We sell drive parts to builders of small machine tools and handling axes. They need an AC servo motor that bolts to their existing 130 mm faces and runs from the drives already in their cabinets. Many of the axes are vertical, so the motor must hold its load when the 24 V supply fails, and must report its shaft angle at power-up without a homing move. Slow feeds leave marks on the work if the torque pulses.

The machines are oily and dusty, in air of up to 40 °C. Fitters reach the four M8 mounting bolts from behind the flange, and need a way to free a motor that has stuck in its bore. Space behind the face is short. A motor that fails in the field costs us more than its margin, so covers, leads and encoder must be serviceable.

We expect 10,000 a year, at a factory cost of about €280.

| Need | Target or limit |
|---|---|
| Output | 1.2 kW at 2,000 rpm; 5.7 N m continuous, 16 N m peak |
| Top speed | 5,000 rpm, lightly loaded |
| Drive | 200 V, 50 A power stage; 10 A continuous, 25 A peak (rms); 5 V serial encoder port |
| Machine face | 110 mm bore for an h7 spigot, 4 mm high; four 9 mm holes on a 145 mm circle |
| Shaft end | 22 h6 over 50 mm, tip 55 mm from the face, 6 mm key, M6 end thread |
| Shaft load | 640 N across at the tip; 490 N along |
| Bearing life | 15,000 h at 2,000 rpm with the 640 N |
| Holding torque | 8 N m or more, with at most 1° of play |
| Brake release | at 24 V less 10% |
| Magnetic cogging | at most 1% of continuous torque |
| Length behind face | 180 mm |
| Height above the 130 mm square | 20 mm |
| Mass without cables | 8.5 kg |
| Sealing | IP65, except shaft passage and cable ends |

# The design

**What the axis asks of the motor**

The worst cases are 16 N m at the shaft, 640 N across its tip, a supply failure under load, and continuous torque in 40 °C air. Length is the tightest limit: motor, brake, two bearings and encoder share 180 mm.

**1. Short coils and strong magnets**

I use twelve separately wound teeth and ten poles. A distributed winding has overlapping coil ends, for which I would allow 25 mm at each end. Here they take 9.5 mm, and the extra 31 mm would bring the body to 195 mm.

The magnets are NdFeB on a 40 mm stack. With 36 mm a hot motor would give about 15.4 N m at the drive's 25 A, 0.6 N m short of the peak; 40 mm gives an estimated 15.4 × 40 / 36 = 17.1 N m. Ferrite has about a third of the remanence, so the stack would grow to some 120 mm and the body to 244 mm.

Each coil has 36 turns of 1.1 mm wire, with four coils in series per phase. I estimate 0.72 N m/A warm and, after some 0.2 N m of drag, 5.7 N m at 8.2 A. The supply runs at only 167 Hz at rated speed (five pole pairs × 33.3 rev/s), so ordinary 0.5 mm electrical sheet will do, which helps the cost.

The magnets have crowned faces against cogging. Their seats are 17.1 mm wide for 17 mm magnets, and each magnet is bonded against the ridge on the same side, so the play does not upset the pole pitch. At 5,000 rpm a 16 g magnet pulls 0.016 × 0.0324 × 524² = 142 N. Over 17 × 39.5 mm of glue that is 0.21 MPa, and a glass-fibre band backs it up. The air gap outside the band is 0.75 mm.

**2. The rear bearing goes behind the brake**

The bearings are a 6205 in front and a 6203 at the rear, 117 mm apart between centres. The tip load acts 69.5 mm ahead of the front one, which carries 640 × 186.5 / 117 = 1,020 N. With a 14 kN rating, life is (14,000 / 1,020)³ = 2,585 million turns, or 21,500 h.

With the rear bearing ahead of the brake, the span would fall to about 74 mm and the life to about 12,000 h. The wall and the sealed bearing also keep brake dust from the encoder.

The front bearing locates the shaft. Its boss and keeper reach 5.5 mm into the ring of potted coil ends, which saves length. A push along the shaft passes through the circlip, the bearing and the keeper to three M3 screws, at 490 / 3 = 163 N each before prying. The rear bearing floats, preloaded by a wave washer, in an O-ring that stops it creeping.

**3. A stepped C45 shaft**

At the root of the 22 mm end the tip load bends the shaft with 640 × 50 = 32 N m, or 31 MPa. The keyway's end and the circlip groove see about the same. The key carries 16 / 0.011 = 1,455 N at peak torque, which is 16 MPa on its 36 × 2.5 mm flank.

**4. A brake with two friction faces**

Springs close the brake and the 24 V coil opens it, so it holds when power fails. Six springs of 92 N press a friction disc between an armature and a fixed plate. At a mean radius of 37 mm and a friction of 0.22, they hold 6 × 92 × 2 × 0.037 × 0.22 = 9 N m. With one face, 8 N m would need about 980 N of spring force, while I estimate the coil's pull at 620 N, hot and at 21.6 V.

The gap is 0.2 mm, set by sleeves of 10 mm: 0.2 gap, 4.8 armature and 5 disc. The disc rides on a 30 mm square with 0.1 mm of play, about half a degree. The armature's slots, 0.3 mm wider than the sleeves, can add 0.36°. A moulded square would vary more, so the disc's is broached.

**5. An encoder centred on the bearing's bore**

A 26 mm glass code disc turns under an optical sensor. A magnetic sensor would sit close behind the brake coil and its stray field. The encoder body's spigot fits the rear bearing's housing bore with 0.03 mm of play, and the board sits in a turned recess with 0.1 mm. I expect up to 105 °C here, so the board needs components rated for 125 °C. The JST GH connector drawn is catalogued to 85 °C and must give way to a hotter grade.

**6. An extruded frame between two castings**

The frame is a sawn aluminium extrusion. Its section brings the corner channels and eight screw ports for the price of the metal, where a casting would need them cored or drilled. An M8 socket head clears the waist by 72.5 − 6.5 − 64.5 = 1.5 mm. Two M6 jacking holes in the flange free a stuck motor.

I estimate the aluminium body parts at 2.1 kg. In cast iron they would weigh about 5.6 kg and take the motor past 8.5 kg.

The frame is shrunk on the stator with 0.2 mm of interference. Aluminium grows away from steel by 0.0014 mm a kelvin on this diameter, so at 100 °C, with the bore at the top of its tolerance, 0.055 mm remains.

**7. Getting the heat out of the slots**

A phase has about 17.6 m of wire, or 0.46 Ω at 125 °C, so copper loss is 3 × 8.2² × 0.46 = 93 W. Epoxy fills the slots and leads this to the frame. I estimate the winding at up to 125 °C, hence class F wire and resin, and PPS-GF40 insulators.

**8. Leads that stay sealed and can be remade**

Both cables leave toward the shaft, so they add no length behind. A rubber bush seals the power lead and a clamp squeezes its jacket from 8 to 6.6 mm. The cores lie in loops under the terminal cover, long enough to lift out and crimp again. The earth core has the most slack, so it would pull tight last.

**How each family is made**

- Flange and brake housing: A356, gravity die cast, since their heavy bosses would trap gas in a pressure die. Fits are turned.
- Rear and terminal covers, encoder body: A380, pressure die cast, with thin drafted walls.
- Frame: 6063 extrusion, sawn, bored and tapped.
- Shaft: turned, keyways milled, seats ground between centres.
- Laminations, balance rings, keeper, armature, brake plate: stamped. The sheets interlock in the die, and the two brake plates are ground flat.
- Brake yoke and hub: pressed and sintered, which forms pockets and keyway without cutting.
- Brake disc: phenolic friction compound, hot pressed, faced and broached.
- Insulators, bobbin, cord clamp: injection moulded. Bush: moulded NBR. Gaskets: die cut.
- Brake sleeves and encoder hub: turned from bar. Brake springs: coiled from wire.
- Connection and encoder boards: etched FR4.
- Bought: bearings, seal, O-rings, magnets, wire, wave washer, keys, code disc, sensor, connectors and screws.

**Order of assembly**

1. Shrink the heated frame on the core. Fit insulators, wind, solder the connection board and pot.
2. Press rings and core on the shaft. Bond, band and magnetise the magnets, then press on the brake hub.
3. Fit bearing and keeper in the flange, press it on the shaft, then add circlip and seal.
4. Lower the stator over the rotor on guides and screw it to the flange.
5. Build and try the brake on the bench. Slide it on its hub and draw its leads up through the window.
6. Press on the rear bearing with the shaft's end on the anvil, so no force passes through the front bearing's balls. Fit the housing and screw the brake to it.
7. Fit washer, encoder and rear cover, then join the leads and close the terminal cover.

For service, a loop in the encoder harness lets the rear cover lift far enough to unplug it. The encoder then comes out by its screws; its zero must be set to the rotor again.

**Check against the brief**

| Target | Verdict |
|---|---|
| 5.7 N m, 1.2 kW | To be tested in 40 °C air; estimated at 8.2 A, within the 10 A |
| 16 N m within 25 A | To be tested hot. A 36 mm stack would take about 26 A hot and miss by 1 A; with 40 mm I estimate 26 × 36 / 40 = 23.4 A hot, and 21.6 A cold |
| 5,000 rpm | To be tested. Back-EMF is 0.0254 × √3 × 5,000 = 220 V warm and more when cold, so the drive must weaken the field. The buyer has yet to say whether the existing drives can; if not, top speed or peak torque must give way, since a winding with few enough turns would need more than 25 A for 16 N m |
| Machine face, shaft end | Met: spigot 110 h7 × 4 mm, four 9 mm holes on 145 mm; shaft 22 h6 × 50 mm, tip at 55 mm, 6 mm key, M6 |
| Shaft loads | Met; about 31 MPa in bending, or 124 MPa with a notch factor of 4, against some 250 MPa of fatigue strength. If prying triples its share, a keeper screw carries 490 N, against some 2,000 N at yield |
| Bearing life | Met, 21,500 h. With a steady outward pull of 490 N and the washer's 100 N as well, about 7,000 h, so the buyer must say how long such a pull lasts |
| Holding 8 N m | 9 N m new at a friction of 0.22, 8.6 N m at twice the gap; friction to be tested |
| Play 1° | Not shown. Nominally about 0.85°: 0.5° at the hub and 0.36° at the armature's sleeves; 0.03 mm more on the square uses up the rest, so tolerances for square and slots must be set before release |
| Release at 21.6 V | To be tested; 620 N estimated against 530 N at twice the new gap |
| Cogging 0.057 N m | To be tested; estimated 0.040 N m, and it depends on ground magnet widths |
| Length 180 mm | Met, 164.2 mm |
| Height 20 mm | Met, 17.5 mm |
| Mass 8.5 kg | Met, about 7.9 kg |
| IP65 | To be tested |
| Encoder, 5 V serial, absolute at power-up | Absolute by its code disc; accuracy and the link to the drives to be tested |
| €280 | Not costed; quotes for 10,000 a year are needed before release. The extruded frame, sintered brake parts, 0.5 mm sheet and catalogue bearings serve it |

design.py (build123d, millimetres) builds the pieces and their assembly, and ends with product, the parts list, where each made piece names the folder of its shop programs. Its other words: bodies: what moves as one, the first standing still; joins: how the copies of a body hold; joints: a tree, each at 0 in the pose drawn; after: joints that move first; flexible: thin and springy; stops: copies that meet at the end of a range; springs: their two ends; cables: drawn only; order: each copy with the way it comes from, and how far; show: about six seconds of the product at work; carries: the load of its use; yearly: how many are made in a year; spec: the ratings, loads, sizes and flows of such a product; drives: what moves each axis. Part 1 of 3:

FILE: design.py
"""AC servo motor, 130 mm flange, 1.2 kW at 2000 rpm, with a 24 V holding brake and a single-turn absolute encoder.

The motor's own frame is seen from the rear: X to the right, Y up, Z along the shaft toward the encoder.
A size named *_Z is a depth behind the mounting face.
"""
import math

from build123d import *

# Mounting face: 130 mm servo flange, spigot 110 h7, four 9 mm holes on PCD 145
SIDE, CORNER_D, CORNER_R, FLANGE_T = 130, 165, 3, 12
SPIGOT_D, SPIGOT_H = 110, 4
MOUNT_PCD, MOUNT_D, HOLE_EDGE = 145, 9, 0.4
JACK_PCD, JACK_ANGLE = 153, 142
RECESS_D, HUB_D, HUB_Z, RIBS, RIB_W, POCKET_H = 100, 56, -2.5, 6, 5, 5
TIE_PCD, TIE_ANGLE, TIE_SINK_D, TIE_SINK_H = 135, 31, 11, 6.5
BOLT_ANGLE = 90 - TIE_ANGLE

# Shop sizes
STOCK, CAST_R, DIE_STOCK, DIE_CAST_R = 1, 1.5, 0.75, 0.6  # machining stock and fillets in the gravity die, and in the pressure die
LEAD_IN, EDGE_BREAK, GATE_SINK, WALL = 0.5, 0.3, 0.6, 4
DRAFT, BOSS_DRAFT, CORE_DRAFT, LONG_DRAFT, LONG_CORE_DRAFT = 1.5, 2, 3, 0.7, 1.6
PITCH = {2: 0.4, 3: 0.5, 4: 0.7, 6: 1}
CLEAR = {2: 2.4, 3: 3.4, 4: 4.5, 6: 6.6}
DRILL_POINT = 140

# Frame; its lands leave 5.6 mm round the jacking holes for the heads of M6 screws
FRAME_L, LAND_W, LAND_R, WAIST_D, WAIST_R = 77, 83, 4, 129, 5
# The frame is shrunk on at 170 C. The fit loses 0.0014 mm a kelvin: at the top of H7 it has 0.055 left at 100 C, and lasts to 140 C.
RAW_BORE, FRONT_BORE, STATOR_D, SHRINK_FIT = 117, 118, 120, 0.2
REGISTER_H, REGISTER_ID, REGISTER_PLAY = 4.5, 111, 0.04
CORD, GROOVE_W, GROOVE_H, GROOVE_LAND = 1.5, 2, 1.15, 1.2  # O-ring and its groove
PORT_THREAD = 13
WINDOW_X, WINDOW_Z, WINDOW_W, WINDOW_L, WINDOW_R = -2.5, 80.5, 22, 7, 2.5  # way for the leads
EARTH_X, EARTH_SPOT_D, SPOT_H, LUG_T, LUG_L, LUG_ANGLE, LOCK_WASHER_T = 14, 9, 0.3, 0.8, 13, 40, 0.5
PIN_PCD, PIN_ANGLE, PIN_D, PIN_L, PIN_WALL, PIN_PLAY, PIN_ROOM = 131, 21, 3, 12, 0.6, 0.2, 1  # a spring pin clocks the brake housing

# Shaft: 22 h6 with a 6 x 6 x 42 key to DIN 6885 and an M6 centre hole
SHAFT_D, SHAFT_OUT, SHOULDER_Z, END_THREAD, END_SINK = 22, 55, -5, 20, 11
KEY_W, KEY_L, KEY_SEAT, KEY_END = 6, 42, 3.5, 3
COLLAR_D, CORE_SEAT_D, CORE_FIT, STEP_D, NECK_D, TAIL_D = 33, 30, 0.04, 26, 21.5, 8
K5, HUB_FIT, TAIL_PLAY, RELIEF_W, RELIEF_H, TAIL_THREAD, TAIL_SINK = 0.01, 0.03, 0.01, 2, 0.3, 9, 3.8

# Bearings and seal: bore, outside, width. The front one locates: its outer ring stands proud of its seat, so that the keeper
# clamps it, and is set with retaining compound. The rear one floats in an O-ring, which keeps it from creeping.
FRONT_BEARING, FRONT_BEARING_Z, KEEPER_NIP, BOND_PLAY = (25, 52, 15), 7, 0.2, 0.02  # 6205
REAR_BEARING, REAR_BEARING_Z, SEAT_GROOVE_H = (17, 40, 12), 125.5, 1.25  # 6203 with contact seals
BALL_SHARE, BALL_PLAY, SHOULDER_SHARE, SHIELD_GAP = 0.3, 0.03, 0.18, 0.3  # shares of outside less bore
SEAL_D, SEAL_W, LIP_D = 45, 7, 42
FRONT_CLIP = (23.9, 1.2, 3, 4.4)  # DIN 471: groove, thickness, width, lug
KEEPER_D, KEEPER_ID, KEEPER_T, KEEPER_PCD, KEEPER_BOSS_D, KEEPER_THREAD = 71, 44, 2, 61, 8, 7.5
WAVE_D, WAVE_ID, WAVE_T, WAVE_ROOM, WAVE_PRESS, WAVES = 39.5, 33, 0.5, 2, 0.2, 3

# Stator: 12 teeth, 36 turns of 1.1 mm on each, four coils in series to a phase, in star; 3 mm stay free for the winding needle
SHEET, SHEETS, STACK_Z, TEETH = 0.5, 80, 29, 12
STATOR_BORE, TOOTH_W, SHOE_R, SLOT_R, SLOT_MOUTH, PUNCH_R, NOTCH_D = 70.5, 9, 36.6, 53.5, 4.5, 0.3, 3
LOCK_PCD, LOCK_D, LOCK_H = 113, 1.6, 0.25  # interlocks: each sheet's pegs are pressed into the next one's pits
# From wire to steel there are 4.6 mm through the insulators' lap and 3.3 mm round the shoe's lip, and resin fills both ways.
# The liner is as thick as the lap's two tongues of 0.8 mm and the draft of the legs.
LINER, SHOE_LINER, LINER_PLAY, SADDLE_H, SADDLE_R, SHOE_LIP, YOKE_LIP = 1.92, 1.92, 0.05, 2, 1.5, 8.2, 13
LAP, LAP_GAP, CHEEK_H, CHEEK_T, CHEEK_R, LINER_R, MOULD_DRAFT = 3, 0.5, 9.5, 2, 0.5, 0.6, 0.5
PEG_R, PEG_D, PEG_H, PEG_PLAY, WIRE_SEAT = 54, 2.4, 13, 0.1, 4  # pegs for the connection board, foot of the grooves for the coil's ends
COIL_THIN, COIL_KNEE, COIL_THICK, WIRE_D, TAIL_PITCH = 1.1, 2.8, 5.8, 1.1, 9
RESIN_H, RESIN_TOP_D, RESIN_COVER = 7.5, 114, 0.9
BOARD_T, RING_ID, TAIL_HOLE, PHASE_HOLE, PHASE_PITCH, PHASE_Y, PHASE_ORDER = 1.6, 59, 1.4, 1.7, 6, 44, "VWU"

# Rotor: ten crowned magnets under a glass-fibre band, 0.75 mm air gap. The stack holds its height to 0.25, the magnets theirs to 0.1.
POLES, FLAT_R, RIDGE_D, MAGNET_W, MAGNET_T, MAGNET_L, CROWN_R, BAND_T = 10, 30.5, 65.2, 17, 3.7, 39.5, 25, 0.3
MAGNET_PLAY = 0.1  # all on one side of the seat; the magnets are ground to their width within 0.05
STACK_HOLES, STACK_PCD, STACK_HOLE_D, BALANCE_D, BALANCE_T = 5, 45, 6, 66, 2
TAB_WAY_W, TAB_WAY_SEAT, TAB_WAY_L, TAB_PLAY = 5, 1.8, 48, 0.2  # a tab on each sheet runs in a keyway of the shaft

# Brake housing: the brake lies in front of its wall, the rear bearing in it, and the encoder behind it
HOUSING_L, NOTCH_H, NOTCH_R = 53, 8, 6
PAD_X, PAD_W, PAD_L, PAD_H, PAD_TAIL_L, PAD_TAIL_H = -21, 26, 33, 2, 47, 0.6
BRAKE_ROOM_D, YOKE_Z, PILOT_H, END_WALL = 113, 125, 3, 4.5
ROOM_D, BAY_W, BAY_SPAN, BAY_R = 118, 50, 122.6, 3
BOSS_WALL, WEB_W, WEB_H, YOKE_BOSS_D, YOKE_BOSS_H, YOKE_SPOT_D, EAR_BOSS_D = 4.5, 3, 6, 9, 1, 10, 8
EAR_THREAD, COVER_THREAD = 8, 9

# Brake: six springs of 92 N on two faces at a mean radius of 37 mm hold 14 N m at a friction of 0.35, and 9 N m at 0.22.
# The coil (24 V, 27.5 ohm), hot and at 21.6 V, pulls 620 N against their 530 over twice the new gap.
BRAKE_D, YOKE_ID, YOKE_H, COIL_ID, COIL_D, COIL_ROOM_H = 108, 42, 25, 60, 84, 18
BRAKE_PCD, SPRINGS, POCKET_D, YOKE_THREAD, PILOT_PLAY = 96, 6, 7.4, 8.5, 0.2
BRAKE_GAP, ARMATURE_T, DISC_T, PLATE_T, PLATE_ID = 0.2, 4.8, 5, 2.8, 58  # the plates are ground and the disc is faced
DISC_D, DISC_RELIEF, SQUARE, SQUARE_R, SQUARE_PLAY = 86, 0.5, 30, 3, 0.1  # half a degree of backlash
BRAKE_HUB_Z, BRAKE_HUB_L, BRAKE_HUB_ID, HUB_KEY_L, HUB_KEYWAY_H = 81, 16, 22, 14, 2.8
SLEEVE_D, SLEEVE_ID, SLEEVE_PLAY = 8, 4.3, 0.3
SPRING_D, SPRING_WIRE, SPRING_COILS, SPRING_FREE = 7, 1.3, 9, 23.5
BOBBIN_H, BOBBIN_T, BOBBIN_PLAY, BOBBIN_R = 17.2, 1.2, 0.5, 0.6
EXIT_ANGLE, EXIT_W, EXIT_BEND, SLEEVING_D, SLEEVING_ID, SLEEVING_L = 102, 5, 7, 4, 3.2, 24  # way of the coil's leads

# Encoder: its body's spigot sits in the bore of the rear bearing, and the board in a recess that is turned true to it
ENCODER_D, ENCODER_H, ENCODER_WALL, SPIGOT_PLAY, BOARD_PLAY, BOARD_LEDGE = 44, 9.5, 3, 0.02, 0.1, 1
EAR_PCD, EAR_W, BOARD_PCD, BOARD_ANGLE, BOARD_BOSS_D, BOARD_THREAD = 56, 9, 37, 60, 5.5, 5.5
CODE_HUB_Z, CODE_HUB_L, CODE_HUB_D, CODE_SEAT_D, CODE_SINK_D, CODE_SINK_H, CLAMP_GAP = 139, 9.4, 14, 19, 9.4, 2, 0.5
HUB_WASHER_T = 1  # hardened, since it bridges the hub's bore and stays clear of the shaft's end
CODE_D, CODE_ID, CODE_T, SENSOR_Y, SENSOR_T, SENSOR_GAP = 26, 11.6, 1, 11, 0.9, 1.8
HEADER_X, HEADER_PINS, HEADER_PITCH, HARNESS_LOOP = 13, 5, 1.25, 16  # JST GH

# Rear cover
COVER_T, TOWER_X, TOWER_W, TOWER_L, DOME_D, DOME_H, DOME_R = 5, 31.5, 18, 18, 105, 21, 3
SOCKET_Z, SOCKET_W, SOCKET_T, SOCKET_PITCH, PLUG_H, PLUG_L = 152, 16.5, 2, 12, 9.5, 16
GASKET_T, GASKET_GAP, GASKET_ID, FOOT_D, FOOT_PLAY = 1.5, 1.2, 117.6, 8, 0.6
DOME_WALL, LIP_H, LIP_PLAY, COVER_SPOT_D = 3, 2.4, 0.35, 8
TOWER_BORE, TOWER_FOOT, SOCKET_THREAD = 12, 26, 5  # at its foot the bore is 10.4, and the harness plug 8.6 across its corners

# Terminal cover and leads
BOX_Z, BOX_W, BOX_L, BOX_H, BOX_R = 68.5, 43, 40, 17.5, 2
LEDGE_W, LEDGE_H, BOX_SCREWS, BOX_SEAT_W, BOX_SEAT_H = 65, 8.5, (57, 24), 8, 8
LEAD_D, LEAD_H, BUSH_D, BUSH_LIP, CORE_D, SIGNAL_D = 8, 9, 16, 1.5, 2.2, 5.4
BOX_WALL, BOX_THREAD, RECESS_DRAFT, BRAKE_WIRE_D, SIGNAL_WIRE_D = 2.5, 6.5, 10, 1.4, 1
BUSH_WAIST, BUSH_NECK, BUSH_IN, BUSH_SQUEEZE = 11, 2.8, 2.5, 0.6
# Cord clamp: the cover's screws press a jaw in the cover down between two jaws on the frame, and squeeze the jacket from 8 to 6.6.
CLAMP_Z, CLAMP_W, CLAMP_T, CLAMP_SQUEEZE, CLAMP_PLAY, JAW_PITCH, JAW_T, COLLAR_H, COLLAR_T = 58, 16, 1.2, 1.4, 0.1, 6, 1.5, 6.8, 1
JACKET_Z, SPLICE_Z, SPLICE_D, SPLICE_L, SPLICE_END = 65, 53.5, 5.2, 11, 1.5

# Places that follow from the sizes
HALF = SIDE / 2
STACK_L = SHEET * SHEETS
TOOTH_ANGLES = [(k + 0.5) * 360 / TEETH for k in range(TEETH)]
KEEPER_Z = FRONT_BEARING_Z + FRONT_BEARING[2]
RING_Z = STACK_Z + STACK_L + CHEEK_H
CORE_END_Z = STACK_Z + STACK_L + BALANCE_T + 3 * LEAD_IN
HOUSING_Z = FLANGE_T + FRAME_L
SEAT_RING_Z = REAR_BEARING_Z + REAR_BEARING[2] / 2
WAVE_Z = REAR_BEARING_Z + REAR_BEARING[2]
POLE_Z = YOKE_Z - YOKE_H
COIL_FLOOR_Z = POLE_Z + COIL_ROOM_H
ARMATURE_Z = POLE_Z - BRAKE_GAP - ARMATURE_T
DISC_Z = ARMATURE_Z - DISC_T
PLATE_Z = DISC_Z - PLATE_T
SLEEVE_L = BRAKE_GAP + ARMATURE_T + DISC_T
SPRING_L = COIL_ROOM_H + BRAKE_GAP
ENCODER_Z = HOUSING_Z + HOUSING_L
ENCODER_SPIGOT_H = ENCODER_Z - WAVE_Z - WAVE_ROOM
BOARD_Z = ENCODER_Z + ENCODER_H
CODE_Z = BOARD_Z - SENSOR_T - SENSOR_GAP - CODE_T
HUB_WASHER_Z = CODE_HUB_Z + CODE_HUB_L - CODE_SINK_H
SHAFT_END_Z = HUB_WASHER_Z - CLAMP_GAP
COVER_Z = ENCODER_Z + GASKET_GAP
KEY_Z = KEY_END + KEY_L / 2 - SHAFT_OUT
HUB_KEY_Z = BRAKE_HUB_Z + BRAKE_HUB_L / 2
TAB_WAY_Z = STACK_Z - BALANCE_T + TAB_PLAY / 2 + TAB_WAY_L / 2
WINDING_IN, WINDING_OUT = SHOE_R + LINER_PLAY + SHOE_LINER, SLOT_R - LINER_PLAY - LINER
WINDING_W, RELIEF_Y = TOOTH_W + 2 * (LINER_PLAY + LINER), TOOTH_W / 2 + LINER_PLAY - LINER_R
TAIL_R = WINDING_IN - WIRE_D / 2 - 0.1
MIN_Z = (Align.CENTER, Align.CENTER, Align.MIN)
MAX_Z = (Align.CENTER, Align.CENTER, Align.MAX)


def slope(length, degrees):
    return length * math.tan(math.radians(degrees))


def polar(radius, degrees):
    return radius * math.cos(math.radians(degrees)), radius * math.sin(math.radians(degrees))


def circle_of(pcd, count, start=0):
    return [polar(pcd / 2, start + k * 360 / count) for k in range(count)]


SPRING_PLACES, SLEEVE_PLACES, YOKE_SCREW_PLACES = circle_of(BRAKE_PCD, SPRINGS, 30), circle_of(BRAKE_PCD, 3), circle_of(BRAKE_PCD, 3, 60)
EXIT_PLACE, PHASE_PADS = polar(BRAKE_PCD / 2, EXIT_ANGLE), [(k * PHASE_PITCH, PHASE_Y) for k in (-1, 0, 1)]
EAR_PLACES, BOARD_PLACES = circle_of(EAR_PCD, 2, 90), circle_of(BOARD_PCD, 3, BOARD_ANGLE)
STATOR_LOCKS, ROTOR_LOCKS = circle_of(LOCK_PCD, TEETH, TOOTH_ANGLES[0]), circle_of(STACK_PCD, STACK_HOLES, 180 / STACK_HOLES)


def half_section(*corners):
    """A profile to revolve about Z, from corners (radius, z) or (radius, z, fillet)."""
    with BuildSketch(Plane.XZ) as section:
        Polygon(*[corner[:2] for corner in corners], align=None)
        for r, z, radius in [corner for corner in corners if len(corner) == 3]:
            fillet(section.vertices().sort_by_distance((r, z))[0], radius)
    return section.sketch


def edges_at(builder, z, within=SIDE):
    """The edges that lie at one height, no further than `within` from the axis."""
    level = builder.edges().filter_by(lambda edge: all(abs(edge.position_at(t).Z - z) < 0.001 for t in (0, 0.5, 1)))
    return level.filter_by(lambda edge: math.hypot(*tuple(edge.position_at(0.5))[:2]) < within)


def tap_drill(size, thread):
    """Diameter and full depth of the drill under a blind thread."""
    return size - PITCH[size], thread + 2.5 * PITCH[size]


def tapped_hole(size, thread):
    """A blind tapped hole that goes down from z = 0."""
    d, depth = tap_drill(size, thread)
    with BuildPart() as hole:
        revolve(half_section((0, 0), (size / 2, 0), (size / 2, -thread), (d / 2, -thread), (d / 2, -depth),
                             (0, -depth - slope(d / 2, 90 - DRILL_POINT / 2))), Axis.Z)
    return hole.part


def outer_edges(builder, z):
    """The outline of the largest face that lies at one height."""
    level = builder.faces().filter_by(Plane.XY).filter_by_position(Axis.Z, z - 0.001, z + 0.001)
    return level.sort_by(SortBy.AREA)[-1].outer_wire().edges()


def flange_outline(inset=0):
    """The square plate with its clipped corners."""
    with BuildSketch() as outline:
        Rectangle(SIDE - 2 * inset, SIDE - 2 * inset)
        Circle(CORNER_D / 2 - inset, mode=Mode.INTERSECT)
        fillet(outline.vertices(), CORNER_R - inset)
    return outline.sketch


def body_outline(inset=0):
    """The square body with its four channels for the mounting bolts."""
    with BuildSketch() as outline:
        Rectangle(SIDE - 2 * inset, LAND_W - 2 * inset)
        Rectangle(LAND_W - 2 * inset, SIDE - 2 * inset)
        Circle(WAIST_D / 2 - inset)
        fillet(outline.vertices().filter_by(lambda v: Vector(v).length < HALF), WAIST_R + inset)
        fillet(outline.vertices().group_by(lambda v: round(Vector(v).length))[-1], LAND_R - inset)
    return outline.sketch


def room_outline(inset=0):
    """The rear mouth of the brake housing: a round room with a bay behind each flat."""
    with BuildSketch() as outline:
        Circle(ROOM_D / 2 - inset)
        Rectangle(BAY_SPAN - 2 * inset, BAY_W - 2 * inset)
        Rectangle(BAY_W - 2 * inset, BAY_SPAN - 2 * inset)
        fillet(outline.vertices().filter_by(lambda v: Vector(v).length < ROOM_D / 2 + 1), BAY_R + inset)
        fillet(outline.vertices().group_by(lambda v: round(Vector(v).length, 1))[-1], BAY_R - inset)
    return outline.sketch


def register(bore, face, way):
    """The turned outline of a register with its O-ring groove, from the joint face to the tip."""
    r = (bore - REGISTER_PLAY) / 2
    root = bore / 2 - GROOVE_H
    steps = [(r, 0), (r, GROOVE_LAND), (root, GROOVE_LAND), (root, GROOVE_LAND + GROOVE_W), (r, GROOVE_LAND + GROOVE_W),
             (r, REGISTER_H - LEAD_IN), (r - LEAD_IN, REGISTER_H), (r - LEAD_IN, REGISTER_H + 1)]
    return [(radius, face + way * z) for radius, z in steps]


# ---------------------------------------------------------------- castings and frame

def flange_casting():
    hub_r, lip_r, seat_r = SEAL_D / 2 - STOCK, LIP_D / 2 - STOCK, FRONT_BEARING[1] / 2 - STOCK
    front, floor, tip, boss = -SPIGOT_H - STOCK, HUB_Z + POCKET_H + WALL, FLANGE_T + REGISTER_H, KEEPER_Z - KEEPER_NIP + STOCK
    seal_floor, seat_floor, lean = HUB_Z + SEAL_W - STOCK, FRONT_BEARING_Z + STOCK, slope(boss - floor, BOSS_DRAFT)
    boss_r = FRONT_BEARING[1] / 2 + BOSS_WALL + lean
    with BuildPart() as casting:
        with BuildSketch(Plane.XY.offset(-STOCK)):
            add(flange_outline())
        extrude(amount=FLANGE_T + 2 * STOCK, taper=DRAFT)
        # spigot in front, register behind
        revolve(half_section((0, front), (SPIGOT_D / 2 + STOCK, front), (SPIGOT_D / 2 + 1.3 * STOCK, 0),
                             (FRONT_BORE / 2 + 1.3 * STOCK, FLANGE_T), (FRONT_BORE / 2 + STOCK, tip), (0, tip)), Axis.Z)
        # room for the coil ends round the bearing boss
        revolve(half_section((0, floor), (REGISTER_ID / 2 - slope(tip - floor, CORE_DRAFT), floor, 2), (REGISTER_ID / 2, tip), (0, tip)),
                Axis.Z, mode=Mode.SUBTRACT)
        with BuildSketch(Plane.XY.offset(floor)) as boss_plan:
            Circle(boss_r)
            with Locations(circle_of(KEEPER_PCD, 3, 90)):
                Circle(KEEPER_BOSS_D / 2 + lean)
            fillet(boss_plan.vertices().filter_by(lambda v: abs(math.hypot(v.X, v.Y) - boss_r) < 0.01 and abs(v.Y) > 1), 2 * CAST_R)
        extrude(amount=boss - floor, taper=BOSS_DRAFT)
        fillet(edges_at(casting, floor, within=KEEPER_D / 2 + 1), CAST_R)
        # recess with its ribs and hub
        with BuildSketch(Plane.XY.offset(front)):
            Circle(RECESS_D / 2 + 0.1)
        extrude(amount=HUB_Z - front, taper=CORE_DRAFT, mode=Mode.SUBTRACT)
        with BuildSketch(Plane.XY.offset(HUB_Z)) as pockets:
            Circle(RECESS_D / 2 - 0.3)
            Circle(HUB_D / 2, mode=Mode.SUBTRACT)
            with PolarLocations(RECESS_D / 3, RIBS, 90):
                Rectangle(RECESS_D / 2, RIB_W, mode=Mode.SUBTRACT)
            fillet(pockets.vertices(), 2.5)
        extrude(amount=POCKET_H, taper=5, mode=Mode.SUBTRACT)
        fillet(edges_at(casting, HUB_Z + POCKET_H), CAST_R)
        # cored seats
        revolve(half_section((0, HUB_Z), (hub_r, HUB_Z), (hub_r - 0.4, seal_floor), (lip_r - 0.2, seal_floor), (lip_r, seat_floor),
                             (seat_r - lean, seat_floor, CAST_R), (seat_r, boss), (0, boss)), Axis.Z, mode=Mode.SUBTRACT)
    return casting.part


def make_flange():
    out, seat_r, boss = CORNER_D / 2 + 1, (FRONT_BEARING[1] + BOND_PLAY) / 2, KEEPER_Z - KEEPER_NIP
    with BuildPart() as flange:
        add(flange_casting())
        # mounting face and spigot
        revolve(half_section((out, 0), (SPIGOT_D / 2, 0), (SPIGOT_D / 2, LEAD_IN - SPIGOT_H), (SPIGOT_D / 2 - LEAD_IN, -SPIGOT_H),
                             (HUB_D / 2, -SPIGOT_H), (HUB_D / 2, -2 * SPIGOT_H), (out, -2 * SPIGOT_H)), Axis.Z, mode=Mode.SUBTRACT)
        # joint face and register
        revolve(half_section((out, FLANGE_T), *register(FRONT_BORE, FLANGE_T, 1), (out, FLANGE_T + REGISTER_H + 1)), Axis.Z, mode=Mode.SUBTRACT)
        # seats of the oil seal and the bearing, face for the keeper
        revolve(half_section((0, HUB_Z), (SEAL_D / 2 + LEAD_IN, HUB_Z), (SEAL_D / 2, HUB_Z + LEAD_IN), (SEAL_D / 2, HUB_Z + SEAL_W),
                             (LIP_D / 2, HUB_Z + SEAL_W), (LIP_D / 2, FRONT_BEARING_Z), (seat_r, FRONT_BEARING_Z), (seat_r, boss - LEAD_IN),
                             (seat_r + LEAD_IN, boss), (KEEPER_D / 2 + 1, boss), (KEEPER_D / 2 + 1, boss + 2 * STOCK), (0, boss + 2 * STOCK)),
                Axis.Z, mode=Mode.SUBTRACT)
        # broken edges: the plate's outline on both faces, and the mouth of the recess
        chamfer(outer_edges(flange, 0) + outer_edges(flange, FLANGE_T), EDGE_BREAK)
        chamfer(edges_at(flange, -SPIGOT_H, within=RECESS_D / 2 + 1), EDGE_BREAK)
        with BuildSketch():
            with Locations(circle_of(MOUNT_PCD, 4, 45)):
                Circle(MOUNT_D / 2)
            with Locations(circle_of(TIE_PCD, 4, TIE_ANGLE)):
                Circle(CLEAR[6] / 2)
            with Locations(circle_of(JACK_PCD, 2, JACK_ANGLE)):
                Circle(6 / 2)  # M6 jacking holes
        extrude(amount=FLANGE_T, mode=Mode.SUBTRACT)
        with Locations(circle_of(TIE_PCD, 4, TIE_ANGLE)):
            Cylinder(TIE_SINK_D / 2, TIE_SINK_H, align=MIN_Z, mode=Mode.SUBTRACT)
            Cone(TIE_SINK_D / 2 + EDGE_BREAK, TIE_SINK_D / 2, EDGE_BREAK, align=MIN_Z, mode=Mode.SUBTRACT)
        for d, places in ((MOUNT_D, circle_of(MOUNT_PCD, 4, 45)), (6, circle_of(JACK_PCD, 2, JACK_ANGLE))):
            with Locations(places):
                Cone(d / 2 + HOLE_EDGE, d / 2, HOLE_EDGE, align=MIN_Z, mode=Mode.SUBTRACT)
            with Locations([(x, y, FLANGE_T) for x, y in places]):
                Cone(d / 2, d / 2 + HOLE_EDGE, HOLE_EDGE, align=MAX_Z, mode=Mode.SUBTRACT)
        with Locations([(x, y, boss) for x, y in circle_of(KEEPER_PCD, 3, 90)]):
            add(tapped_hole(3, KEEPER_THREAD), mode=Mode.SUBTRACT)
    return flange.part


def frame_section():
    """The extruded profile, with eight screw ports at the core size of M6."""
    with BuildSketch() as section:
        add(body_outline())
        Circle(RAW_BORE / 2, mode=Mode.SUBTRACT)
        with Locations(circle_of(TIE_PCD, 4, TIE_ANGLE) + circle_of(TIE_PCD, 4, BOLT_ANGLE)):
            Circle((6 - PITCH[6]) / 2, mode=Mode.SUBTRACT)
    return section.sketch


def frame_bore():
    """The bored outline from the rear end to the front; the step stops the stator."""
    step = STACK_Z - FLANGE_T
    return [(STATOR_D / 2 + LEAD_IN, FRAME_L), (STATOR_D / 2, FRAME_L - 2 * LEAD_IN), (STATOR_D / 2, step), (FRONT_BORE / 2, step),
            (FRONT_BORE / 2, 2 * LEAD_IN), (FRONT_BORE / 2 + LEAD_IN, 0)]


def make_frame():
    top = Plane((0, HALF, -FLANGE_T), x_dir=(-1, 0, 0), z_dir=(0, 1, 0))
    with BuildPart() as frame:
        extrude(frame_section(), amount=FRAME_L)
        chamfer(outer_edges(frame, 0), EDGE_BREAK)  # this end stands proud of the flange's drafted rim
        revolve(half_section((0, FRAME_L), *frame_bore(), (0, 0)), Axis.Z, mode=Mode.SUBTRACT)
        with Locations(circle_of(TIE_PCD, 4, TIE_ANGLE)):
            Cylinder(6 / 2, PORT_THREAD, align=MIN_Z, mode=Mode.SUBTRACT)
        with Locations([(x, y, FRAME_L) for x, y in circle_of(TIE_PCD, 4, BOLT_ANGLE)]):
            Cylinder(6 / 2, PORT_THREAD, align=MAX_Z, mode=Mode.SUBTRACT)
        with Locations((*polar(PIN_PCD / 2, PIN_ANGLE), FRAME_L)):
            Cylinder(PIN_D / 2, PIN_L / 2, align=MAX_Z, mode=Mode.SUBTRACT)
        # under the terminal cover: window for the leads, earth screw with its bare spot face, cover screws
        with BuildSketch(top):
            with Locations((-WINDOW_X, WINDOW_Z)):
                RectangleRounded(WINDOW_W, WINDOW_L, WINDOW_R)
            with Locations((-EARTH_X, WINDOW_Z)):
                Circle(4 / 2)
        extrude(amount=-2 * WALL, mode=Mode.SUBTRACT)
        with Locations(top * Pos(-EARTH_X, WINDOW_Z)):
            Cylinder(EARTH_SPOT_D / 2, SPOT_H, align=MAX_Z, mode=Mode.SUBTRACT)
        with Locations(top * Pos(0, BOX_Z)):
            with GridLocations(*BOX_SCREWS, 2, 2):
                add(tapped_hole(3, BOX_THREAD), mode=Mode.SUBTRACT)
    return frame.part


def housing_casting():
    mouth, tip, ledge, floor = HOUSING_L + STOCK, -REGISTER_H, HOUSING_L - NOTCH_H, YOKE_Z - HOUSING_Z
    step, back, seat_r = floor - PILOT_H, floor + END_WALL, REAR_BEARING[1] / 2
    lean = slope(mouth - back, BOSS_DRAFT)
    boss_r = seat_r + BOSS_WALL + lean
    with BuildPart() as casting:
        with BuildSketch(Plane.XY.offset(-STOCK)):
            add(body_outline())
        extrude(amount=HOUSING_L + 2 * STOCK, taper=LONG_DRAFT)
        for height, length, shift in ((PAD_H, PAD_L, 0), (PAD_TAIL_H, PAD_TAIL_L, 0.5)):
            with BuildSketch(Plane.XY.offset(-STOCK)):
                with Locations((PAD_X, HALF + height)):
                    RectangleRounded(PAD_W - 2 * shift, 2 * PAD_H, 1.2, align=(Align.CENTER, Align.MAX))
            extrude(amount=length + STOCK, taper=LONG_DRAFT)
        # notches for the bolt heads
        with BuildSketch(Plane.XY.offset(mouth)):
            for quarter in range(4):
                with Locations(Rot(0, 0, 90 * quarter) * Pos(polar(TIE_PCD / 2, BOLT_ANGLE)) * Pos(NOTCH_R, NOTCH_R)):
                    RectangleRounded(4 * NOTCH_R, 4 * NOTCH_R, NOTCH_R)
        extrude(amount=ledge - mouth, taper=BOSS_DRAFT, mode=Mode.SUBTRACT)
        # encoder side: room, bearing boss with two lugs, ribs and bosses for the yoke's screws
        with BuildSketch(Plane.XY.offset(mouth)):
            add(room_outline())
        extrude(amount=back - mouth, taper=CORE_DRAFT, mode=Mode.SUBTRACT)
        with BuildSketch(Plane.XY.offset(back)) as boss_plan:
            Circle(boss_r)
            SlotCenterToCenter(EAR_PCD, EAR_BOSS_D + 2 * lean, rotation=90)
            fillet(boss_plan.vertices().filter_by(lambda v: abs(math.hypot(v.X, v.Y) - boss_r) < 0.01 and abs(v.Y) > 1), 2 * CAST_R)
        extrude(amount=mouth - back, taper=BOSS_DRAFT)
        fillet(edges_at(casting, back), CAST_R)
        with BuildSketch(Plane.XY.offset(back)):
            with PolarLocations(seat_r + 1, 6, 30):
                Rectangle(ROOM_D / 2 - seat_r + 2, WEB_W, align=(Align.MIN, Align.CENTER))
        extrude(amount=WEB_H, taper=4)
        with BuildSketch(Plane.XY.offset(back)):
            with Locations(YOKE_SCREW_PLACES):
                Circle(YOKE_BOSS_D / 2)
        extrude(amount=YOKE_BOSS_H + STOCK, taper=10)
        # motor side: register, brake room with the yoke's pilot, cored bearing bore
        revolve(half_section((0, -STOCK), (0, tip), (STATOR_D / 2 + STOCK, tip), (STATOR_D / 2 + 1.3 * STOCK, -STOCK)), Axis.Z)
        revolve(half_section((0, tip), (BRAKE_ROOM_D / 2, tip), (BRAKE_ROOM_D / 2 - slope(step - tip, LONG_CORE_DRAFT), step, DIE_CAST_R),
                             (BRAKE_D / 2 - STOCK, step), (BRAKE_D / 2 - 1.3 * STOCK, floor - STOCK, CAST_R), (seat_r - STOCK, floor - STOCK),
                             (seat_r - STOCK - slope(mouth - floor, 2.5), mouth), (0, mouth)), Axis.Z, mode=Mode.SUBTRACT)
        # cored holes: bolts from both ends, pockets under the cover screws
        waist = ledge - NOTCH_H
        with BuildSketch(Plane.XY.offset(-STOCK)):
            with Locations(circle_of(TIE_PCD, 4, BOLT_ANGLE) + circle_of(TIE_PCD, 4, TIE_ANGLE)):
                Circle(CLEAR[6] / 2 + slope(waist + STOCK, LONG_CORE_DRAFT))
        extrude(amount=waist + STOCK, taper=LONG_CORE_DRAFT, mode=Mode.SUBTRACT)
        with Locations([(x, y, waist) for x, y in circle_of(TIE_PCD, 4, BOLT_ANGLE)]):
            Cone(CLEAR[6] / 2, CLEAR[6] / 2 + slope(NOTCH_H, CORE_DRAFT), NOTCH_H, align=MIN_Z, mode=Mode.SUBTRACT)
    return casting.part


def housing_bore():
    """The turned outline inside, from the yoke's pilot over its seat to the far end of the bearing's bore, without the O-ring's groove."""
    pilot, floor, seat_r = (BRAKE_D + PILOT_PLAY) / 2, YOKE_Z - HOUSING_Z, (REAR_BEARING[1] + K5) / 2
    return [(pilot + LEAD_IN, floor - PILOT_H), (pilot, floor - PILOT_H + LEAD_IN), (pilot, floor), (seat_r + LEAD_IN, floor),
            (seat_r, floor + 2 * LEAD_IN), (seat_r, HOUSING_L - LEAD_IN), (seat_r + LEAD_IN, HOUSING_L)]


def make_housing():
    out, bore, screw_seat = CORNER_D / 2, housing_bore(), YOKE_Z - HOUSING_Z + END_WALL + YOKE_BOSS_H
    with BuildPart() as housing:
        add(housing_casting())
        # joint face, register, the yoke's seat and the bearing's bore with its groove
        revolve(half_section((out, 0), *register(STATOR_D, 0, -1), (out, -REGISTER_H - 1)), Axis.Z, mode=Mode.SUBTRACT)
        revolve(half_section((0, bore[0][1]), *bore, (0, HOUSING_L)), Axis.Z, mode=Mode.SUBTRACT)
        with Locations((0, 0, SEAT_RING_Z - HOUSING_Z)):
            Cylinder(REAR_BEARING[1] / 2 + SEAT_GROOVE_H, GROOVE_W, mode=Mode.SUBTRACT)
        with Locations(polar(PIN_PCD / 2, PIN_ANGLE)):
            Cylinder((PIN_D + PIN_PLAY) / 2, PIN_L / 2 + PIN_ROOM, align=MIN_Z, mode=Mode.SUBTRACT)
        # rear face, which carries the cover and the encoder, and its holes
        with Locations((0, 0, HOUSING_L)):
            Cylinder(out, 2 * STOCK, align=MIN_Z, mode=Mode.SUBTRACT)
        with Locations([(x, y, screw_seat) for x, y in YOKE_SCREW_PLACES]):
            Cylinder(YOKE_SPOT_D / 2, 2 * STOCK, align=MIN_Z, mode=Mode.SUBTRACT)
            Cylinder(CLEAR[4] / 2, END_WALL + YOKE_BOSS_H, align=MAX_Z, mode=Mode.SUBTRACT)
        with Locations([(x, y, HOUSING_L) for x, y in EAR_PLACES]):
            add(tapped_hole(3, EAR_THREAD), mode=Mode.SUBTRACT)
        with Locations([(x, y, HOUSING_L) for x, y in circle_of(TIE_PCD, 4, TIE_ANGLE)]):
            add(tapped_hole(4, COVER_THREAD), mode=Mode.SUBTRACT)
    return housing.part


REAR_INSET = slope(HOUSING_L + STOCK, LONG_DRAFT)
TOWER_TOP = Plane((TOWER_X, HALF, SOCKET_Z - COVER_Z), x_dir=(-1, 0, 0), z_dir=(0, 1, 0))


def tower_core(above):
    """The cored way for the encoder's wires, from a height above the tower down into the dome."""
    with BuildPart() as core:
        with BuildSketch(TOWER_TOP.offset(above)):
            Circle(TOWER_BORE / 2 + slope(above, DRAFT))
        extrude(amount=TOWER_FOOT - HALF - above, taper=DRAFT)
    return core.part


def cover_casting():
    lip_r, ceiling = ROOM_D / 2 - LIP_PLAY, DOME_H - DOME_WALL
    with BuildPart() as casting:
        extrude(body_outline(REAR_INSET), amount=COVER_T, taper=2)
        revolve(half_section((0, 0), (DOME_D / 2 + slope(DOME_H, 2), 0), (DOME_D / 2, DOME_H, DOME_R), (0, DOME_H)), Axis.Z)
        fillet(edges_at(casting, COVER_T, within=DOME_D / 2 + 2), CAST_R)
        with BuildSketch():
            with Locations((TOWER_X, HALF + DIE_STOCK)):
                RectangleRounded(TOWER_W, HALF - TOWER_FOOT + 5, 1.5, align=(Align.CENTER, Align.MAX))
        extrude(amount=TOWER_L, taper=DRAFT)
        # lip that centres it in the housing, room for the encoder
        revolve(half_section((lip_r, 0), (lip_r - LEAD_IN, -LIP_H), (lip_r - DOME_WALL + 0.2, -LIP_H), (lip_r - DOME_WALL, 0)), Axis.Z)
        fillet(edges_at(casting, 0, within=ROOM_D / 2), DIE_CAST_R)
        revolve(half_section((0, 0), (DOME_D / 2 - DOME_WALL + slope(ceiling, 2.5), 0), (DOME_D / 2 - DOME_WALL, ceiling, 1.5), (0, ceiling)),
                Axis.Z, mode=Mode.SUBTRACT)
        add(tower_core(1), mode=Mode.SUBTRACT)
        # feet round the screws stand on the housing and leave the gasket its squeezed height
        with Locations([(x, y, -GASKET_GAP) for x, y in circle_of(TIE_PCD, 4, TIE_ANGLE)]):
            Cone(FOOT_D / 2 - 0.1, FOOT_D / 2, GASKET_GAP, align=MIN_Z)
            Cone(CLEAR[4] / 2 + 0.4, CLEAR[4] / 2, GASKET_GAP + COVER_T, align=MIN_Z, mode=Mode.SUBTRACT)
    return casting.part


def make_rear_cover():
    with BuildPart() as cover:
        add(cover_casting())
        with Locations(TOWER_TOP):
            Box(2 * TOWER_W, 2 * TOWER_L, 1, align=MIN_Z, mode=Mode.SUBTRACT)
            with GridLocations(SOCKET_PITCH, SOCKET_PITCH, 2, 2):
                add(tapped_hole(2, SOCKET_THREAD), mode=Mode.SUBTRACT)
        with Locations([(x, y, COVER_T - SPOT_H) for x, y in circle_of(TIE_PCD, 4, TIE_ANGLE)]):  # bare seats, through which the screws earth it
            Cylinder(COVER_SPOT_D / 2, SPOT_H, align=MIN_Z, mode=Mode.SUBTRACT)
    return cover.part


def notch(r, crown):
    """A U round the lead, open downward, upright on the XZ plane."""
    with BuildSketch(Plane.XZ) as section:
        with BuildLine():
            lean = slope(LEAD_H, 4)
            Polyline((r, LEAD_H), (r + lean, 0), (-r - lean, 0), (-r, LEAD_H))
            ThreePointArc((-r, LEAD_H), (0, LEAD_H + crown), (r, LEAD_H))
        make_face()
    return section.sketch


def bush_notch(grow=0):
    """The U that the cable bush fills."""
    return notch(BUSH_WAIST / 2 + grow, BUSH_WAIST / 2 + grow - 0.3)


def gasket_recess():
    with BuildSketch() as recess:
        Rectangle(BOX_W + 2, BOX_L + 10)
    return recess.sketch


def terminal_casting():
    with BuildPart() as cover:
        with BuildSketch():
            RectangleRounded(BOX_W, BOX_L, BOX_R)
        extrude(amount=BOX_H, taper=DRAFT)
        fillet(cover.edges().group_by(Axis.Z)[-1], 1)
        with BuildSketch():
            RectangleRounded(LEDGE_W, BOX_L, BOX_R)
        extrude(amount=LEDGE_H, taper=DRAFT)
        with BuildSketch():
            RectangleRounded(BOX_W - 2 * BOX_WALL, BOX_L - 2 * BOX_WALL, BOX_R)
        extrude(amount=BOX_H - BOX_WALL, taper=2.5, mode=Mode.SUBTRACT)
        fillet(edges_at(cover, BOX_H - BOX_WALL), DIE_CAST_R)
        # upper jaw of the cord clamp; its legs hold the lower jaws down
        with BuildSketch(Plane.XY.offset(BOX_H - BOX_WALL)):
            with Locations((0, CLAMP_Z - BOX_Z)):
                Rectangle(CLAMP_W, JAW_PITCH / 2)
        extrude(amount=CLAMP_T + CLAMP_PLAY + BOX_WALL - BOX_H, taper=2.5)
        extrude(notch(LEAD_D / 2, (LEAD_D - CLAMP_SQUEEZE) / 2), amount=BOX_L, dir=(0, -1, 0), mode=Mode.SUBTRACT)
        # the ledges stand on the frame and leave the gasket its squeezed height
        extrude(gasket_recess(), amount=GASKET_GAP, taper=RECESS_DRAFT, mode=Mode.SUBTRACT)
        with BuildSketch():
            with GridLocations(BOX_SCREWS[0] - 3, 0, 2, 1):
                RectangleRounded(6, BOX_SCREWS[1] - 9, 1.5)
        extrude(amount=LEDGE_H - BOX_WALL, taper=4, mode=Mode.SUBTRACT)
        fillet(edges_at(cover, LEDGE_H - BOX_WALL), DIE_CAST_R)
        with GridLocations(*BOX_SCREWS, 2, 2):
            Cone(CLEAR[3] / 2 + 0.5, CLEAR[3] / 2, LEDGE_H, align=MIN_Z, mode=Mode.SUBTRACT)
        with BuildSketch(Plane.XZ.offset(BOX_L / 2 - 1.5 * BOX_WALL)):
            add(Plane.XZ.to_local_coords(bush_notch()))
        extrude(amount=BOX_L, mode=Mode.SUBTRACT)
    return cover.part


def make_terminal_cover():
    """The screws earth it through toothed washers on four bright seats."""
    with BuildPart() as cover:
        add(terminal_casting())
        with BuildSketch(Plane.XY.offset(BOX_SEAT_H)):
            with GridLocations(BOX_SCREWS[0] + BOX_SEAT_W, BOX_SCREWS[1], 2, 2):
                SlotCenterToCenter(BOX_SEAT_W, BOX_SEAT_W)
        extrude(amount=LEDGE_H - BOX_SEAT_H, mode=Mode.SUBTRACT)
    return cover.part


def make_cord_clamp():
    """The two lower jaws. Their collar sits in the frame's window: it takes the pull on the lead, and keeps the wires off the milled edges."""
    window, outside = (-WINDOW_X, WINDOW_Z - CLAMP_Z), (WINDOW_W - 2 * CLAMP_PLAY, WINDOW_L - 2 * CLAMP_PLAY, WINDOW_R - CLAMP_PLAY)
    with BuildPart() as clamp:
        with BuildSketch():
            Rectangle(CLAMP_W, JAW_PITCH + JAW_T)
            Rectangle(CLAMP_W / 2, window[1], align=(Align.MIN, Align.MIN))
            with Locations(window):
                RectangleRounded(*outside)
        extrude(amount=CLAMP_T)
        with BuildSketch():
            with Locations(window):
                RectangleRounded(*outside)
        extrude(amount=-COLLAR_H, taper=MOULD_DRAFT)
        with BuildSketch(Plane.XY.offset(CLAMP_T)):
            with Locations(window):
                RectangleRounded(*[size - 2 * COLLAR_T for size in outside[:2]], outside[2] - COLLAR_T)
        extrude(amount=-CLAMP_T - COLLAR_H, taper=MOULD_DRAFT, mode=Mode.SUBTRACT)
        with BuildSketch(Plane.XY.offset(CLAMP_T)):
            with GridLocations(0, JAW_PITCH, 1, 2):
                Rectangle(CLAMP_W - 2 * JAW_T, JAW_T)
        extrude(amount=LEAD_H - CLAMP_T - 1, taper=1)
        with BuildSketch(Plane.XZ):
            with Locations((0, LEAD_H + CLAMP_SQUEEZE / 2)):
                Circle(LEAD_D / 2)
        extrude(amount=JAW_PITCH, both=True, mode=Mode.SUBTRACT)
    return clamp.part


def make_terminal_gasket():
    with BuildPart() as gasket:
        with BuildSketch():
            RectangleRounded(BOX_W + 1, BOX_L, 1)
            RectangleRounded(BOX_W - 2 * BOX_WALL, BOX_L - 2 * BUSH_NECK, 1, mode=Mode.SUBTRACT)
        extrude(amount=GASKET_T)
    return gasket.part


def make_cover_gasket():
    with BuildPart() as gasket:
        with BuildSketch():
            add(body_outline(REAR_INSET))
            Circle(GASKET_ID / 2, mode=Mode.SUBTRACT)
            with Locations(circle_of(TIE_PCD, 4, TIE_ANGLE)):
                Circle((FOOT_D + FOOT_PLAY) / 2, mode=Mode.SUBTRACT)
        extrude(amount=GASKET_T)
    return gasket.part


def make_cable_bush():
    """Fills the cover's notch; y = 0 is the cover's outer face. It seals the lead, and the cover presses its block on the frame."""
    with BuildPart() as bush:
        extrude(bush_notch(0.2), amount=BUSH_NECK, dir=(0, 1, 0))
        with BuildSketch(Plane.XZ):
            with Locations((0, LEAD_H)):
                Circle(BUSH_D / 2)
        extrude(amount=BUSH_LIP)
        split(bisect_by=Plane.XY.offset(GASKET_GAP))
        with BuildSketch(Plane.XZ.offset(-BUSH_NECK)):
            Rectangle(BUSH_D, BOX_H - BOX_WALL + BUSH_SQUEEZE, align=(Align.CENTER, Align.MIN))
        extrude(amount=-BUSH_IN)
        with BuildSketch(Plane.XZ):
            with Locations((0, LEAD_H)):
                Circle((LEAD_D - BUSH_SQUEEZE) / 2)
        extrude(amount=BOX_L, both=True, mode=Mode.SUBTRACT)
    return bush.part


# ---------------------------------------------------------------- stator

def slot_corners():
    """The slot that lies on +X, between two teeth, opened into the bore."""
    half = 180 / TEETH

    def beside_tooth(along, across):
        return Vector(along, across).rotate(Axis.Z, -half)

    shoe_tip = slope(SHOE_R, half) - SLOT_MOUTH / 2 / math.cos(math.radians(half))
    side = [Vector(STATOR_BORE / 2 - 2, -SLOT_MOUTH / 2), beside_tooth(SHOE_R, shoe_tip), beside_tooth(SHOE_R, TOOTH_W / 2), beside_tooth(SLOT_R, TOOTH_W / 2)]
    return [(p.X, p.Y) for p in side] + [(SLOT_R / math.cos(math.radians(half)), 0)] + [(p.X, -p.Y) for p in reversed(side)]


def interlock(sheet, places):
    """Half-shears a sheet: a pit in its front face, and a peg on its back."""
    with BuildPart() as locked:
        add(sheet)
        with Locations(places):
            Cylinder(LOCK_D / 2, SHEET + LOCK_H, align=MIN_Z)
            Cylinder(LOCK_D / 2, LOCK_H, align=MIN_Z, mode=Mode.SUBTRACT)
    return locked.part


def slot_section():
    with BuildSketch() as slot:
        Polygon(*slot_corners(), align=None)
        fillet(slot.vertices(), PUNCH_R)
    return slot.sketch


def make_stator_lamination():
    with BuildPart() as lamination:
        with BuildSketch():
            Circle((STATOR_D + SHRINK_FIT) / 2)
            Circle(STATOR_BORE / 2, mode=Mode.SUBTRACT)
            with PolarLocations(0, TEETH):
                add(slot_section(), mode=Mode.SUBTRACT)
            with Locations(circle_of(STATOR_D, 4, 45)):
                Circle(NOTCH_D / 2, mode=Mode.SUBTRACT)  # clock the core in the shrinking fixture
        extrude(amount=SHEET)
    return interlock(lamination.part, STATOR_LOCKS)


def liner_section(side, near=0.0, far=1.0, inset=0.0):
    """The lining of one half slot, or the layer of it between two shares of its thickness, counted from the steel."""
    def face(share, shift):
        shoe, yoke = SHOE_R + LINER_PLAY + share * SHOE_LINER + shift, SLOT_R - LINER_PLAY - share * LINER - shift
        flank, corner = TOOTH_W / 2 + LINER_PLAY + share * LINER + shift, 0.35 * (share == 0)
        bends = [(shoe, flank + corner), (shoe + corner, flank), (yoke - corner, flank), (yoke, flank + corner)]
        return [(shoe, SHOE_LIP - inset), *dict.fromkeys(bends), (yoke, YOKE_LIP - inset)]

    shifts = {near: inset if near == 0 else 0, far: -inset if far == 1 else 0}
    corners = face(near, shifts[near]) + face(far, shifts[far])[::-1]
    with BuildSketch() as section:
        Polygon(*[(x, side * y) for x, y in corners][::-side], align=None)
        for share in filter(None, shifts):
            bends = [section.vertices().sort_by_distance((x, side * y))[0] for x, y in face(share, shifts[share])[1:-1]]
            fillet(bends, LINER_R - shifts[share])
    return section.sketch


def make_insulator():
    """Slides on a tooth that points along +X; z = 0 is the end of the stack. One leg ends in a tongue on the steel's side and
    the other in one on the coil's side, so that two of them overlap; the short tongues have no draft, and keep their thickness to the tip.
    Its cheeks and its peg carry the connection board. Its inside corners are rounded to the wire, and relieved over the stack's edges."""
    inner, leg = SHOE_R + LINER_PLAY, (STACK_L - LAP) / 2 - LAP_GAP
    with BuildPart() as insulator:
        with BuildSketch(Plane.YZ.offset(inner + LINER / 2)) as saddle:
            Rectangle(WINDING_W, SADDLE_H, align=(Align.CENTER, Align.MIN))
            fillet(saddle.vertices().group_by(Axis.Y)[-1], SADDLE_R)
        extrude(amount=WINDING_OUT - inner)
        with BuildSketch():
            with Locations((inner, 0)):
                Rectangle(SHOE_LINER, 2 * SHOE_LIP, align=(Align.MIN, Align.CENTER))
            with Locations((WINDING_OUT, 0)):
                Rectangle(CHEEK_T, 2 * YOKE_LIP, align=(Align.MIN, Align.CENTER))
        extrude(amount=CHEEK_H, taper=MOULD_DRAFT)
        roots = insulator.edges().filter_by(lambda edge: 0 < edge.center().Z < SADDLE_H + CHEEK_R)
        fillet(roots.filter_by(lambda edge: abs(edge.position_at(0).X - edge.position_at(1).X) < CHEEK_R), CHEEK_R)
        with BuildSketch(Plane.YZ):
            with Locations([(side * RELIEF_Y, 0) for side in (-1, 1)]):
                Circle(LINER_R)
        extrude(amount=STATOR_D / 2, mode=Mode.SUBTRACT)
        with Locations((PEG_R, 0)):
            add(board_peg())
        # grooves that hold the coil's two ends upright
        with BuildSketch(Plane.XY.offset(WIRE_SEAT)):
            with Locations([(TAIL_R + WIRE_D / 2, side * TAIL_PITCH / 2) for side in (-1, 1)]):
                SlotCenterToCenter(WIRE_D, WIRE_D)
        extrude(amount=CHEEK_H, taper=-MOULD_DRAFT, mode=Mode.SUBTRACT)
        for side, layer in ((1, (0, 0.5)), (-1, (0.5, 1))):
            extrude(liner_section(side), amount=leg, dir=(0, 0, -1), taper=MOULD_DRAFT)
            extrude(Pos(0, 0, -leg) * liner_section(side, *layer, slope(leg, MOULD_DRAFT)), amount=LAP + LAP_GAP, dir=(0, 0, -1))
    return insulator.part


def board_peg():
    """Its point finds the board's notch before the coils' ends meet their holes. A flat on its back sinks the gate's vestige, clear of the stack's interlocks."""
    r, point = PEG_D / 2, CHEEK_H + BOARD_T + 0.6
    with BuildPart() as peg:
        revolve(half_section((0, 0), (r + slope(CHEEK_H, MOULD_DRAFT), 0), (r - slope(point - CHEEK_H, MOULD_DRAFT), point), (r / 2, PEG_H), (0, PEG_H)), Axis.Z)
        split(bisect_by=Plane.YZ.rotated((0, -MOULD_DRAFT, 0)).offset(r - GATE_SINK), keep=Keep.BOTTOM)
    return peg.part

def coil_outside():
    """All that a wound tooth fills: one layer lies at the shoe's lip, and more toward the yoke, where the slot is wider."""
    with BuildPart() as winding:
        for x, build in ((WINDING_IN, COIL_THIN), (WINDING_IN + COIL_KNEE - COIL_THIN, COIL_KNEE), (WINDING_OUT, COIL_THICK)):
            with BuildSketch(Plane.YZ.offset(x)):
                RectangleRounded(WINDING_W + 2 * build, STACK_L + 2 * (SADDLE_H + build), SADDLE_R + build)
        loft(ruled=True)
        with Locations([(TAIL_R, side * TAIL_PITCH / 2, STACK_L / 2 + WIRE_SEAT) for side in (-1, 1)]):
            Cylinder(WIRE_D / 2, CHEEK_H - WIRE_SEAT + BOARD_T + 0.5, align=MIN_Z)
            Box(4 * WIRE_D, 0.8 * WIRE_D, WIRE_D, align=(Align.MIN, Align.CENTER, Align.MIN))
    return winding.part


def make_coil():
    with BuildPart() as coil:
        add(coil_outside())
        with BuildSketch(Plane.YZ):
            RectangleRounded(WINDING_W, STACK_L + 2 * SADDLE_H, SADDLE_R)
        extrude(amount=SLOT_R, mode=Mode.SUBTRACT)
        ends = coil.faces().filter_by(Plane.YZ).sort_by(SortBy.AREA)[-2:]
        fillet([edge for end in ends for edge in end.inner_wires()[0].edges()], LINER_R)
    return coil.part


def make_winding_resin():
    """Cast round a mandrel once the board is soldered. It fills the slots out to the bore, covers the coil ends and the board's
    joints, and leads their heat to the frame. What runs into the laps, round the pegs and under the wire is left undrawn"""
    end, bore, inner = STACK_L / 2, STATOR_BORE / 2, SHOE_R + LINER_PLAY
    top, front = end + CHEEK_H + BOARD_T + RESIN_COVER, -end - CHEEK_H - 1
    with BuildPart() as tooth:
        add(coil_outside())
        with BuildSketch():
            with Locations((inner, 0)):
                Rectangle(SHOE_LINER, 2 * SHOE_LIP, align=(Align.MIN, Align.CENTER))
            with Locations((WINDING_OUT, 0)):
                Rectangle(CHEEK_T, 2 * YOKE_LIP, align=(Align.MIN, Align.CENTER))
        extrude(amount=end + CHEEK_H, both=True)
        with Locations((PEG_R, 0)):
            Cylinder(PEG_D / 2 + 4 * PEG_PLAY, STACK_L + 2 * PEG_H)
        with Locations((LOCK_PCD / 2, 0, end)):
            Cylinder(LOCK_D / 2, LOCK_H, align=MIN_Z)
    with BuildPart() as resin:
        revolve(half_section((bore, end), (STATOR_D / 2, end), (STATOR_D / 2, end + RESIN_H), (RESIN_TOP_D / 2, end + RESIN_H),
                             (RESIN_TOP_D / 2, top), (bore, top)), Axis.Z)
        revolve(half_section((inner - LEAD_IN, -end), (FRONT_BORE / 2, -end), (FRONT_BORE / 2, front), (inner - LEAD_IN, front)), Axis.Z)
        with BuildSketch():
            with PolarLocations(0, TEETH):
                add(slot_section())
            Circle(bore, mode=Mode.SUBTRACT)
            with PolarLocations(inner - LINER_PLAY, TEETH, TOOTH_ANGLES[0]):
                Rectangle(SLOT_R - SHOE_R, 2 * (SHOE_LIP - 1), align=(Align.MIN, Align.CENTER), mode=Mode.SUBTRACT)
        extrude(amount=end, both=True)
        with PolarLocations(0, TEETH, TOOTH_ANGLES[0]):
            add(tooth.part, mode=Mode.SUBTRACT)
        with Locations((0, 0, end + CHEEK_H)):
            Cylinder(PEG_R, BOARD_T, align=MIN_Z, mode=Mode.SUBTRACT)
        # the power leads and their solder joints
        with Locations([(x, y, end + CHEEK_H + BOARD_T) for x, y in PHASE_PADS]):
            Box(CORE_D, STATOR_D / 2, CORE_D, align=(Align.CENTER, Align.MIN, Align.MIN), mode=Mode.SUBTRACT)
        with Locations((0, PHASE_Y, end + CHEEK_H + BOARD_T / 2)):
            Box(2 * (PHASE_PITCH + PHASE_HOLE), 2 * PHASE_HOLE, 3 * BOARD_T, mode=Mode.SUBTRACT)
    return resin.part


def coil_tails():
    """Where the two ends of each coil pass the connection board."""
    ends = [Vector(TAIL_R, side * TAIL_PITCH / 2).rotate(Axis.Z, angle) for angle in TOOTH_ANGLES for side in (-1, 1)]
    return [(end.X, end.Y) for end in ends]


def make_connection_board():
    with BuildPart() as board:
        with BuildSketch():
            Circle(PEG_R)
            Circle(RING_ID / 2, mode=Mode.SUBTRACT)
            with PolarLocations(PEG_R, TEETH, TOOTH_ANGLES[0]):
                Circle(PEG_D / 2 + PEG_PLAY, mode=Mode.SUBTRACT)
            with Locations(coil_tails()):
                Circle(TAIL_HOLE / 2, mode=Mode.SUBTRACT)
            with Locations(PHASE_PADS):
                Circle(PHASE_HOLE / 2, mode=Mode.SUBTRACT)
        extrude(amount=BOARD_T)
    return board.part


# ---------------------------------------------------------------- rotor

def shaft_outline():
    """(radius, z) from the output end to the encoder end, without the grooves. Each seat has a lead-in."""
    front, core, hub, rear = FRONT_BEARING[0] + K5, CORE_SEAT_D + CORE_FIT, BRAKE_HUB_ID + HUB_FIT, REAR_BEARING[0] + K5
    hub_end = BRAKE_HUB_Z + BRAKE_HUB_L
    steps = [(SHAFT_D - 2, -SHAFT_OUT), (SHAFT_D, 1 - SHAFT_OUT), (SHAFT_D, SHOULDER_Z), (front - 1, SHOULDER_Z), (front, SHOULDER_Z + 1),
             (front, KEEPER_Z), (COLLAR_D, KEEPER_Z), (COLLAR_D, STACK_Z - BALANCE_T), (core, STACK_Z - BALANCE_T), (core, CORE_END_Z - 1),
             (core - 1, CORE_END_Z), (STEP_D, CORE_END_Z), (STEP_D, BRAKE_HUB_Z), (hub, BRAKE_HUB_Z), (hub, hub_end), (NECK_D, hub_end + 1),
             (NECK_D, REAR_BEARING_Z), (rear, REAR_BEARING_Z), (rear, WAVE_Z), (rear - 1, CODE_HUB_Z),
             (TAIL_D - TAIL_PLAY, CODE_HUB_Z), (TAIL_D - TAIL_PLAY, SHAFT_END_Z - LEAD_IN), (TAIL_D - 1, SHAFT_END_Z)]
    return [(d / 2, z) for d, z in steps]


def shaft_grooves():
    """(root diameter, z from, z to): the circlip's groove, and reliefs at the shoulders of the seats."""
    return [(FRONT_CLIP[0], FRONT_BEARING_Z - FRONT_CLIP[1] - 0.1, FRONT_BEARING_Z),
            (FRONT_BEARING[0] - 2 * RELIEF_H, KEEPER_Z - RELIEF_W, KEEPER_Z),
            (REAR_BEARING[0] - 2 * RELIEF_H, REAR_BEARING_Z, REAR_BEARING_Z + RELIEF_W)]


def shaft_keyways():
    """name: (diameter of the seat, depth, width, length, z of the middle). That of the core runs out at the rear."""
    return {"output keyway 6 N9": (SHAFT_D, KEY_SEAT, KEY_W, KEY_L, KEY_Z),
            "keyway of the core": (CORE_SEAT_D, TAB_WAY_SEAT, TAB_WAY_W, TAB_WAY_L, TAB_WAY_Z),
            "keyway of the brake hub 6 N9": (BRAKE_HUB_ID, KEY_SEAT, KEY_W, HUB_KEY_L, HUB_KEY_Z)}


def make_shaft():
    with BuildPart() as shaft:
        revolve(half_section((0, -SHAFT_OUT), *shaft_outline(), (0, SHAFT_END_Z)), Axis.Z)
        for root, start, end in shaft_grooves():
            revolve(half_section((root / 2, start), (COLLAR_D, start), (COLLAR_D, end), (root / 2, end)), Axis.Z, mode=Mode.SUBTRACT)
        for d, seat, width, length, middle in shaft_keyways().values():
            with BuildSketch(Plane.XZ.offset(seat - d / 2)):
                with Locations((0, middle)):
                    SlotOverall(length, width, rotation=90)
            extrude(amount=-width, mode=Mode.SUBTRACT)
        with Locations(Pos(0, 0, -SHAFT_OUT) * Rot(180, 0, 0)):
            add(tapped_hole(6, END_THREAD), mode=Mode.SUBTRACT)
            Cone(0, END_SINK / 2, END_SINK / 2 / slope(1, 30), align=MAX_Z, mode=Mode.SUBTRACT)
        with Locations((0, 0, SHAFT_END_Z)):
            add(tapped_hole(3, TAIL_THREAD), mode=Mode.SUBTRACT)
            Cone(0, TAIL_SINK / 2, TAIL_SINK / 2 / slope(1, 30), align=MAX_Z, mode=Mode.SUBTRACT)
    return shaft.part


def rotor_section():
    """A flat for each magnet, with ridges between. Every magnet is bonded hard against the ridge on the same side, which sets the poles' pitch."""
    with BuildSketch() as section:
        Circle(RIDGE_D / 2)
        with PolarLocations(FLAT_R, POLES):
            with Locations((0, -MAGNET_W / 2)):
                Rectangle(MAGNET_T, MAGNET_W + MAGNET_PLAY, align=(Align.MIN, Align.MIN), mode=Mode.SUBTRACT)
    return section.sketch
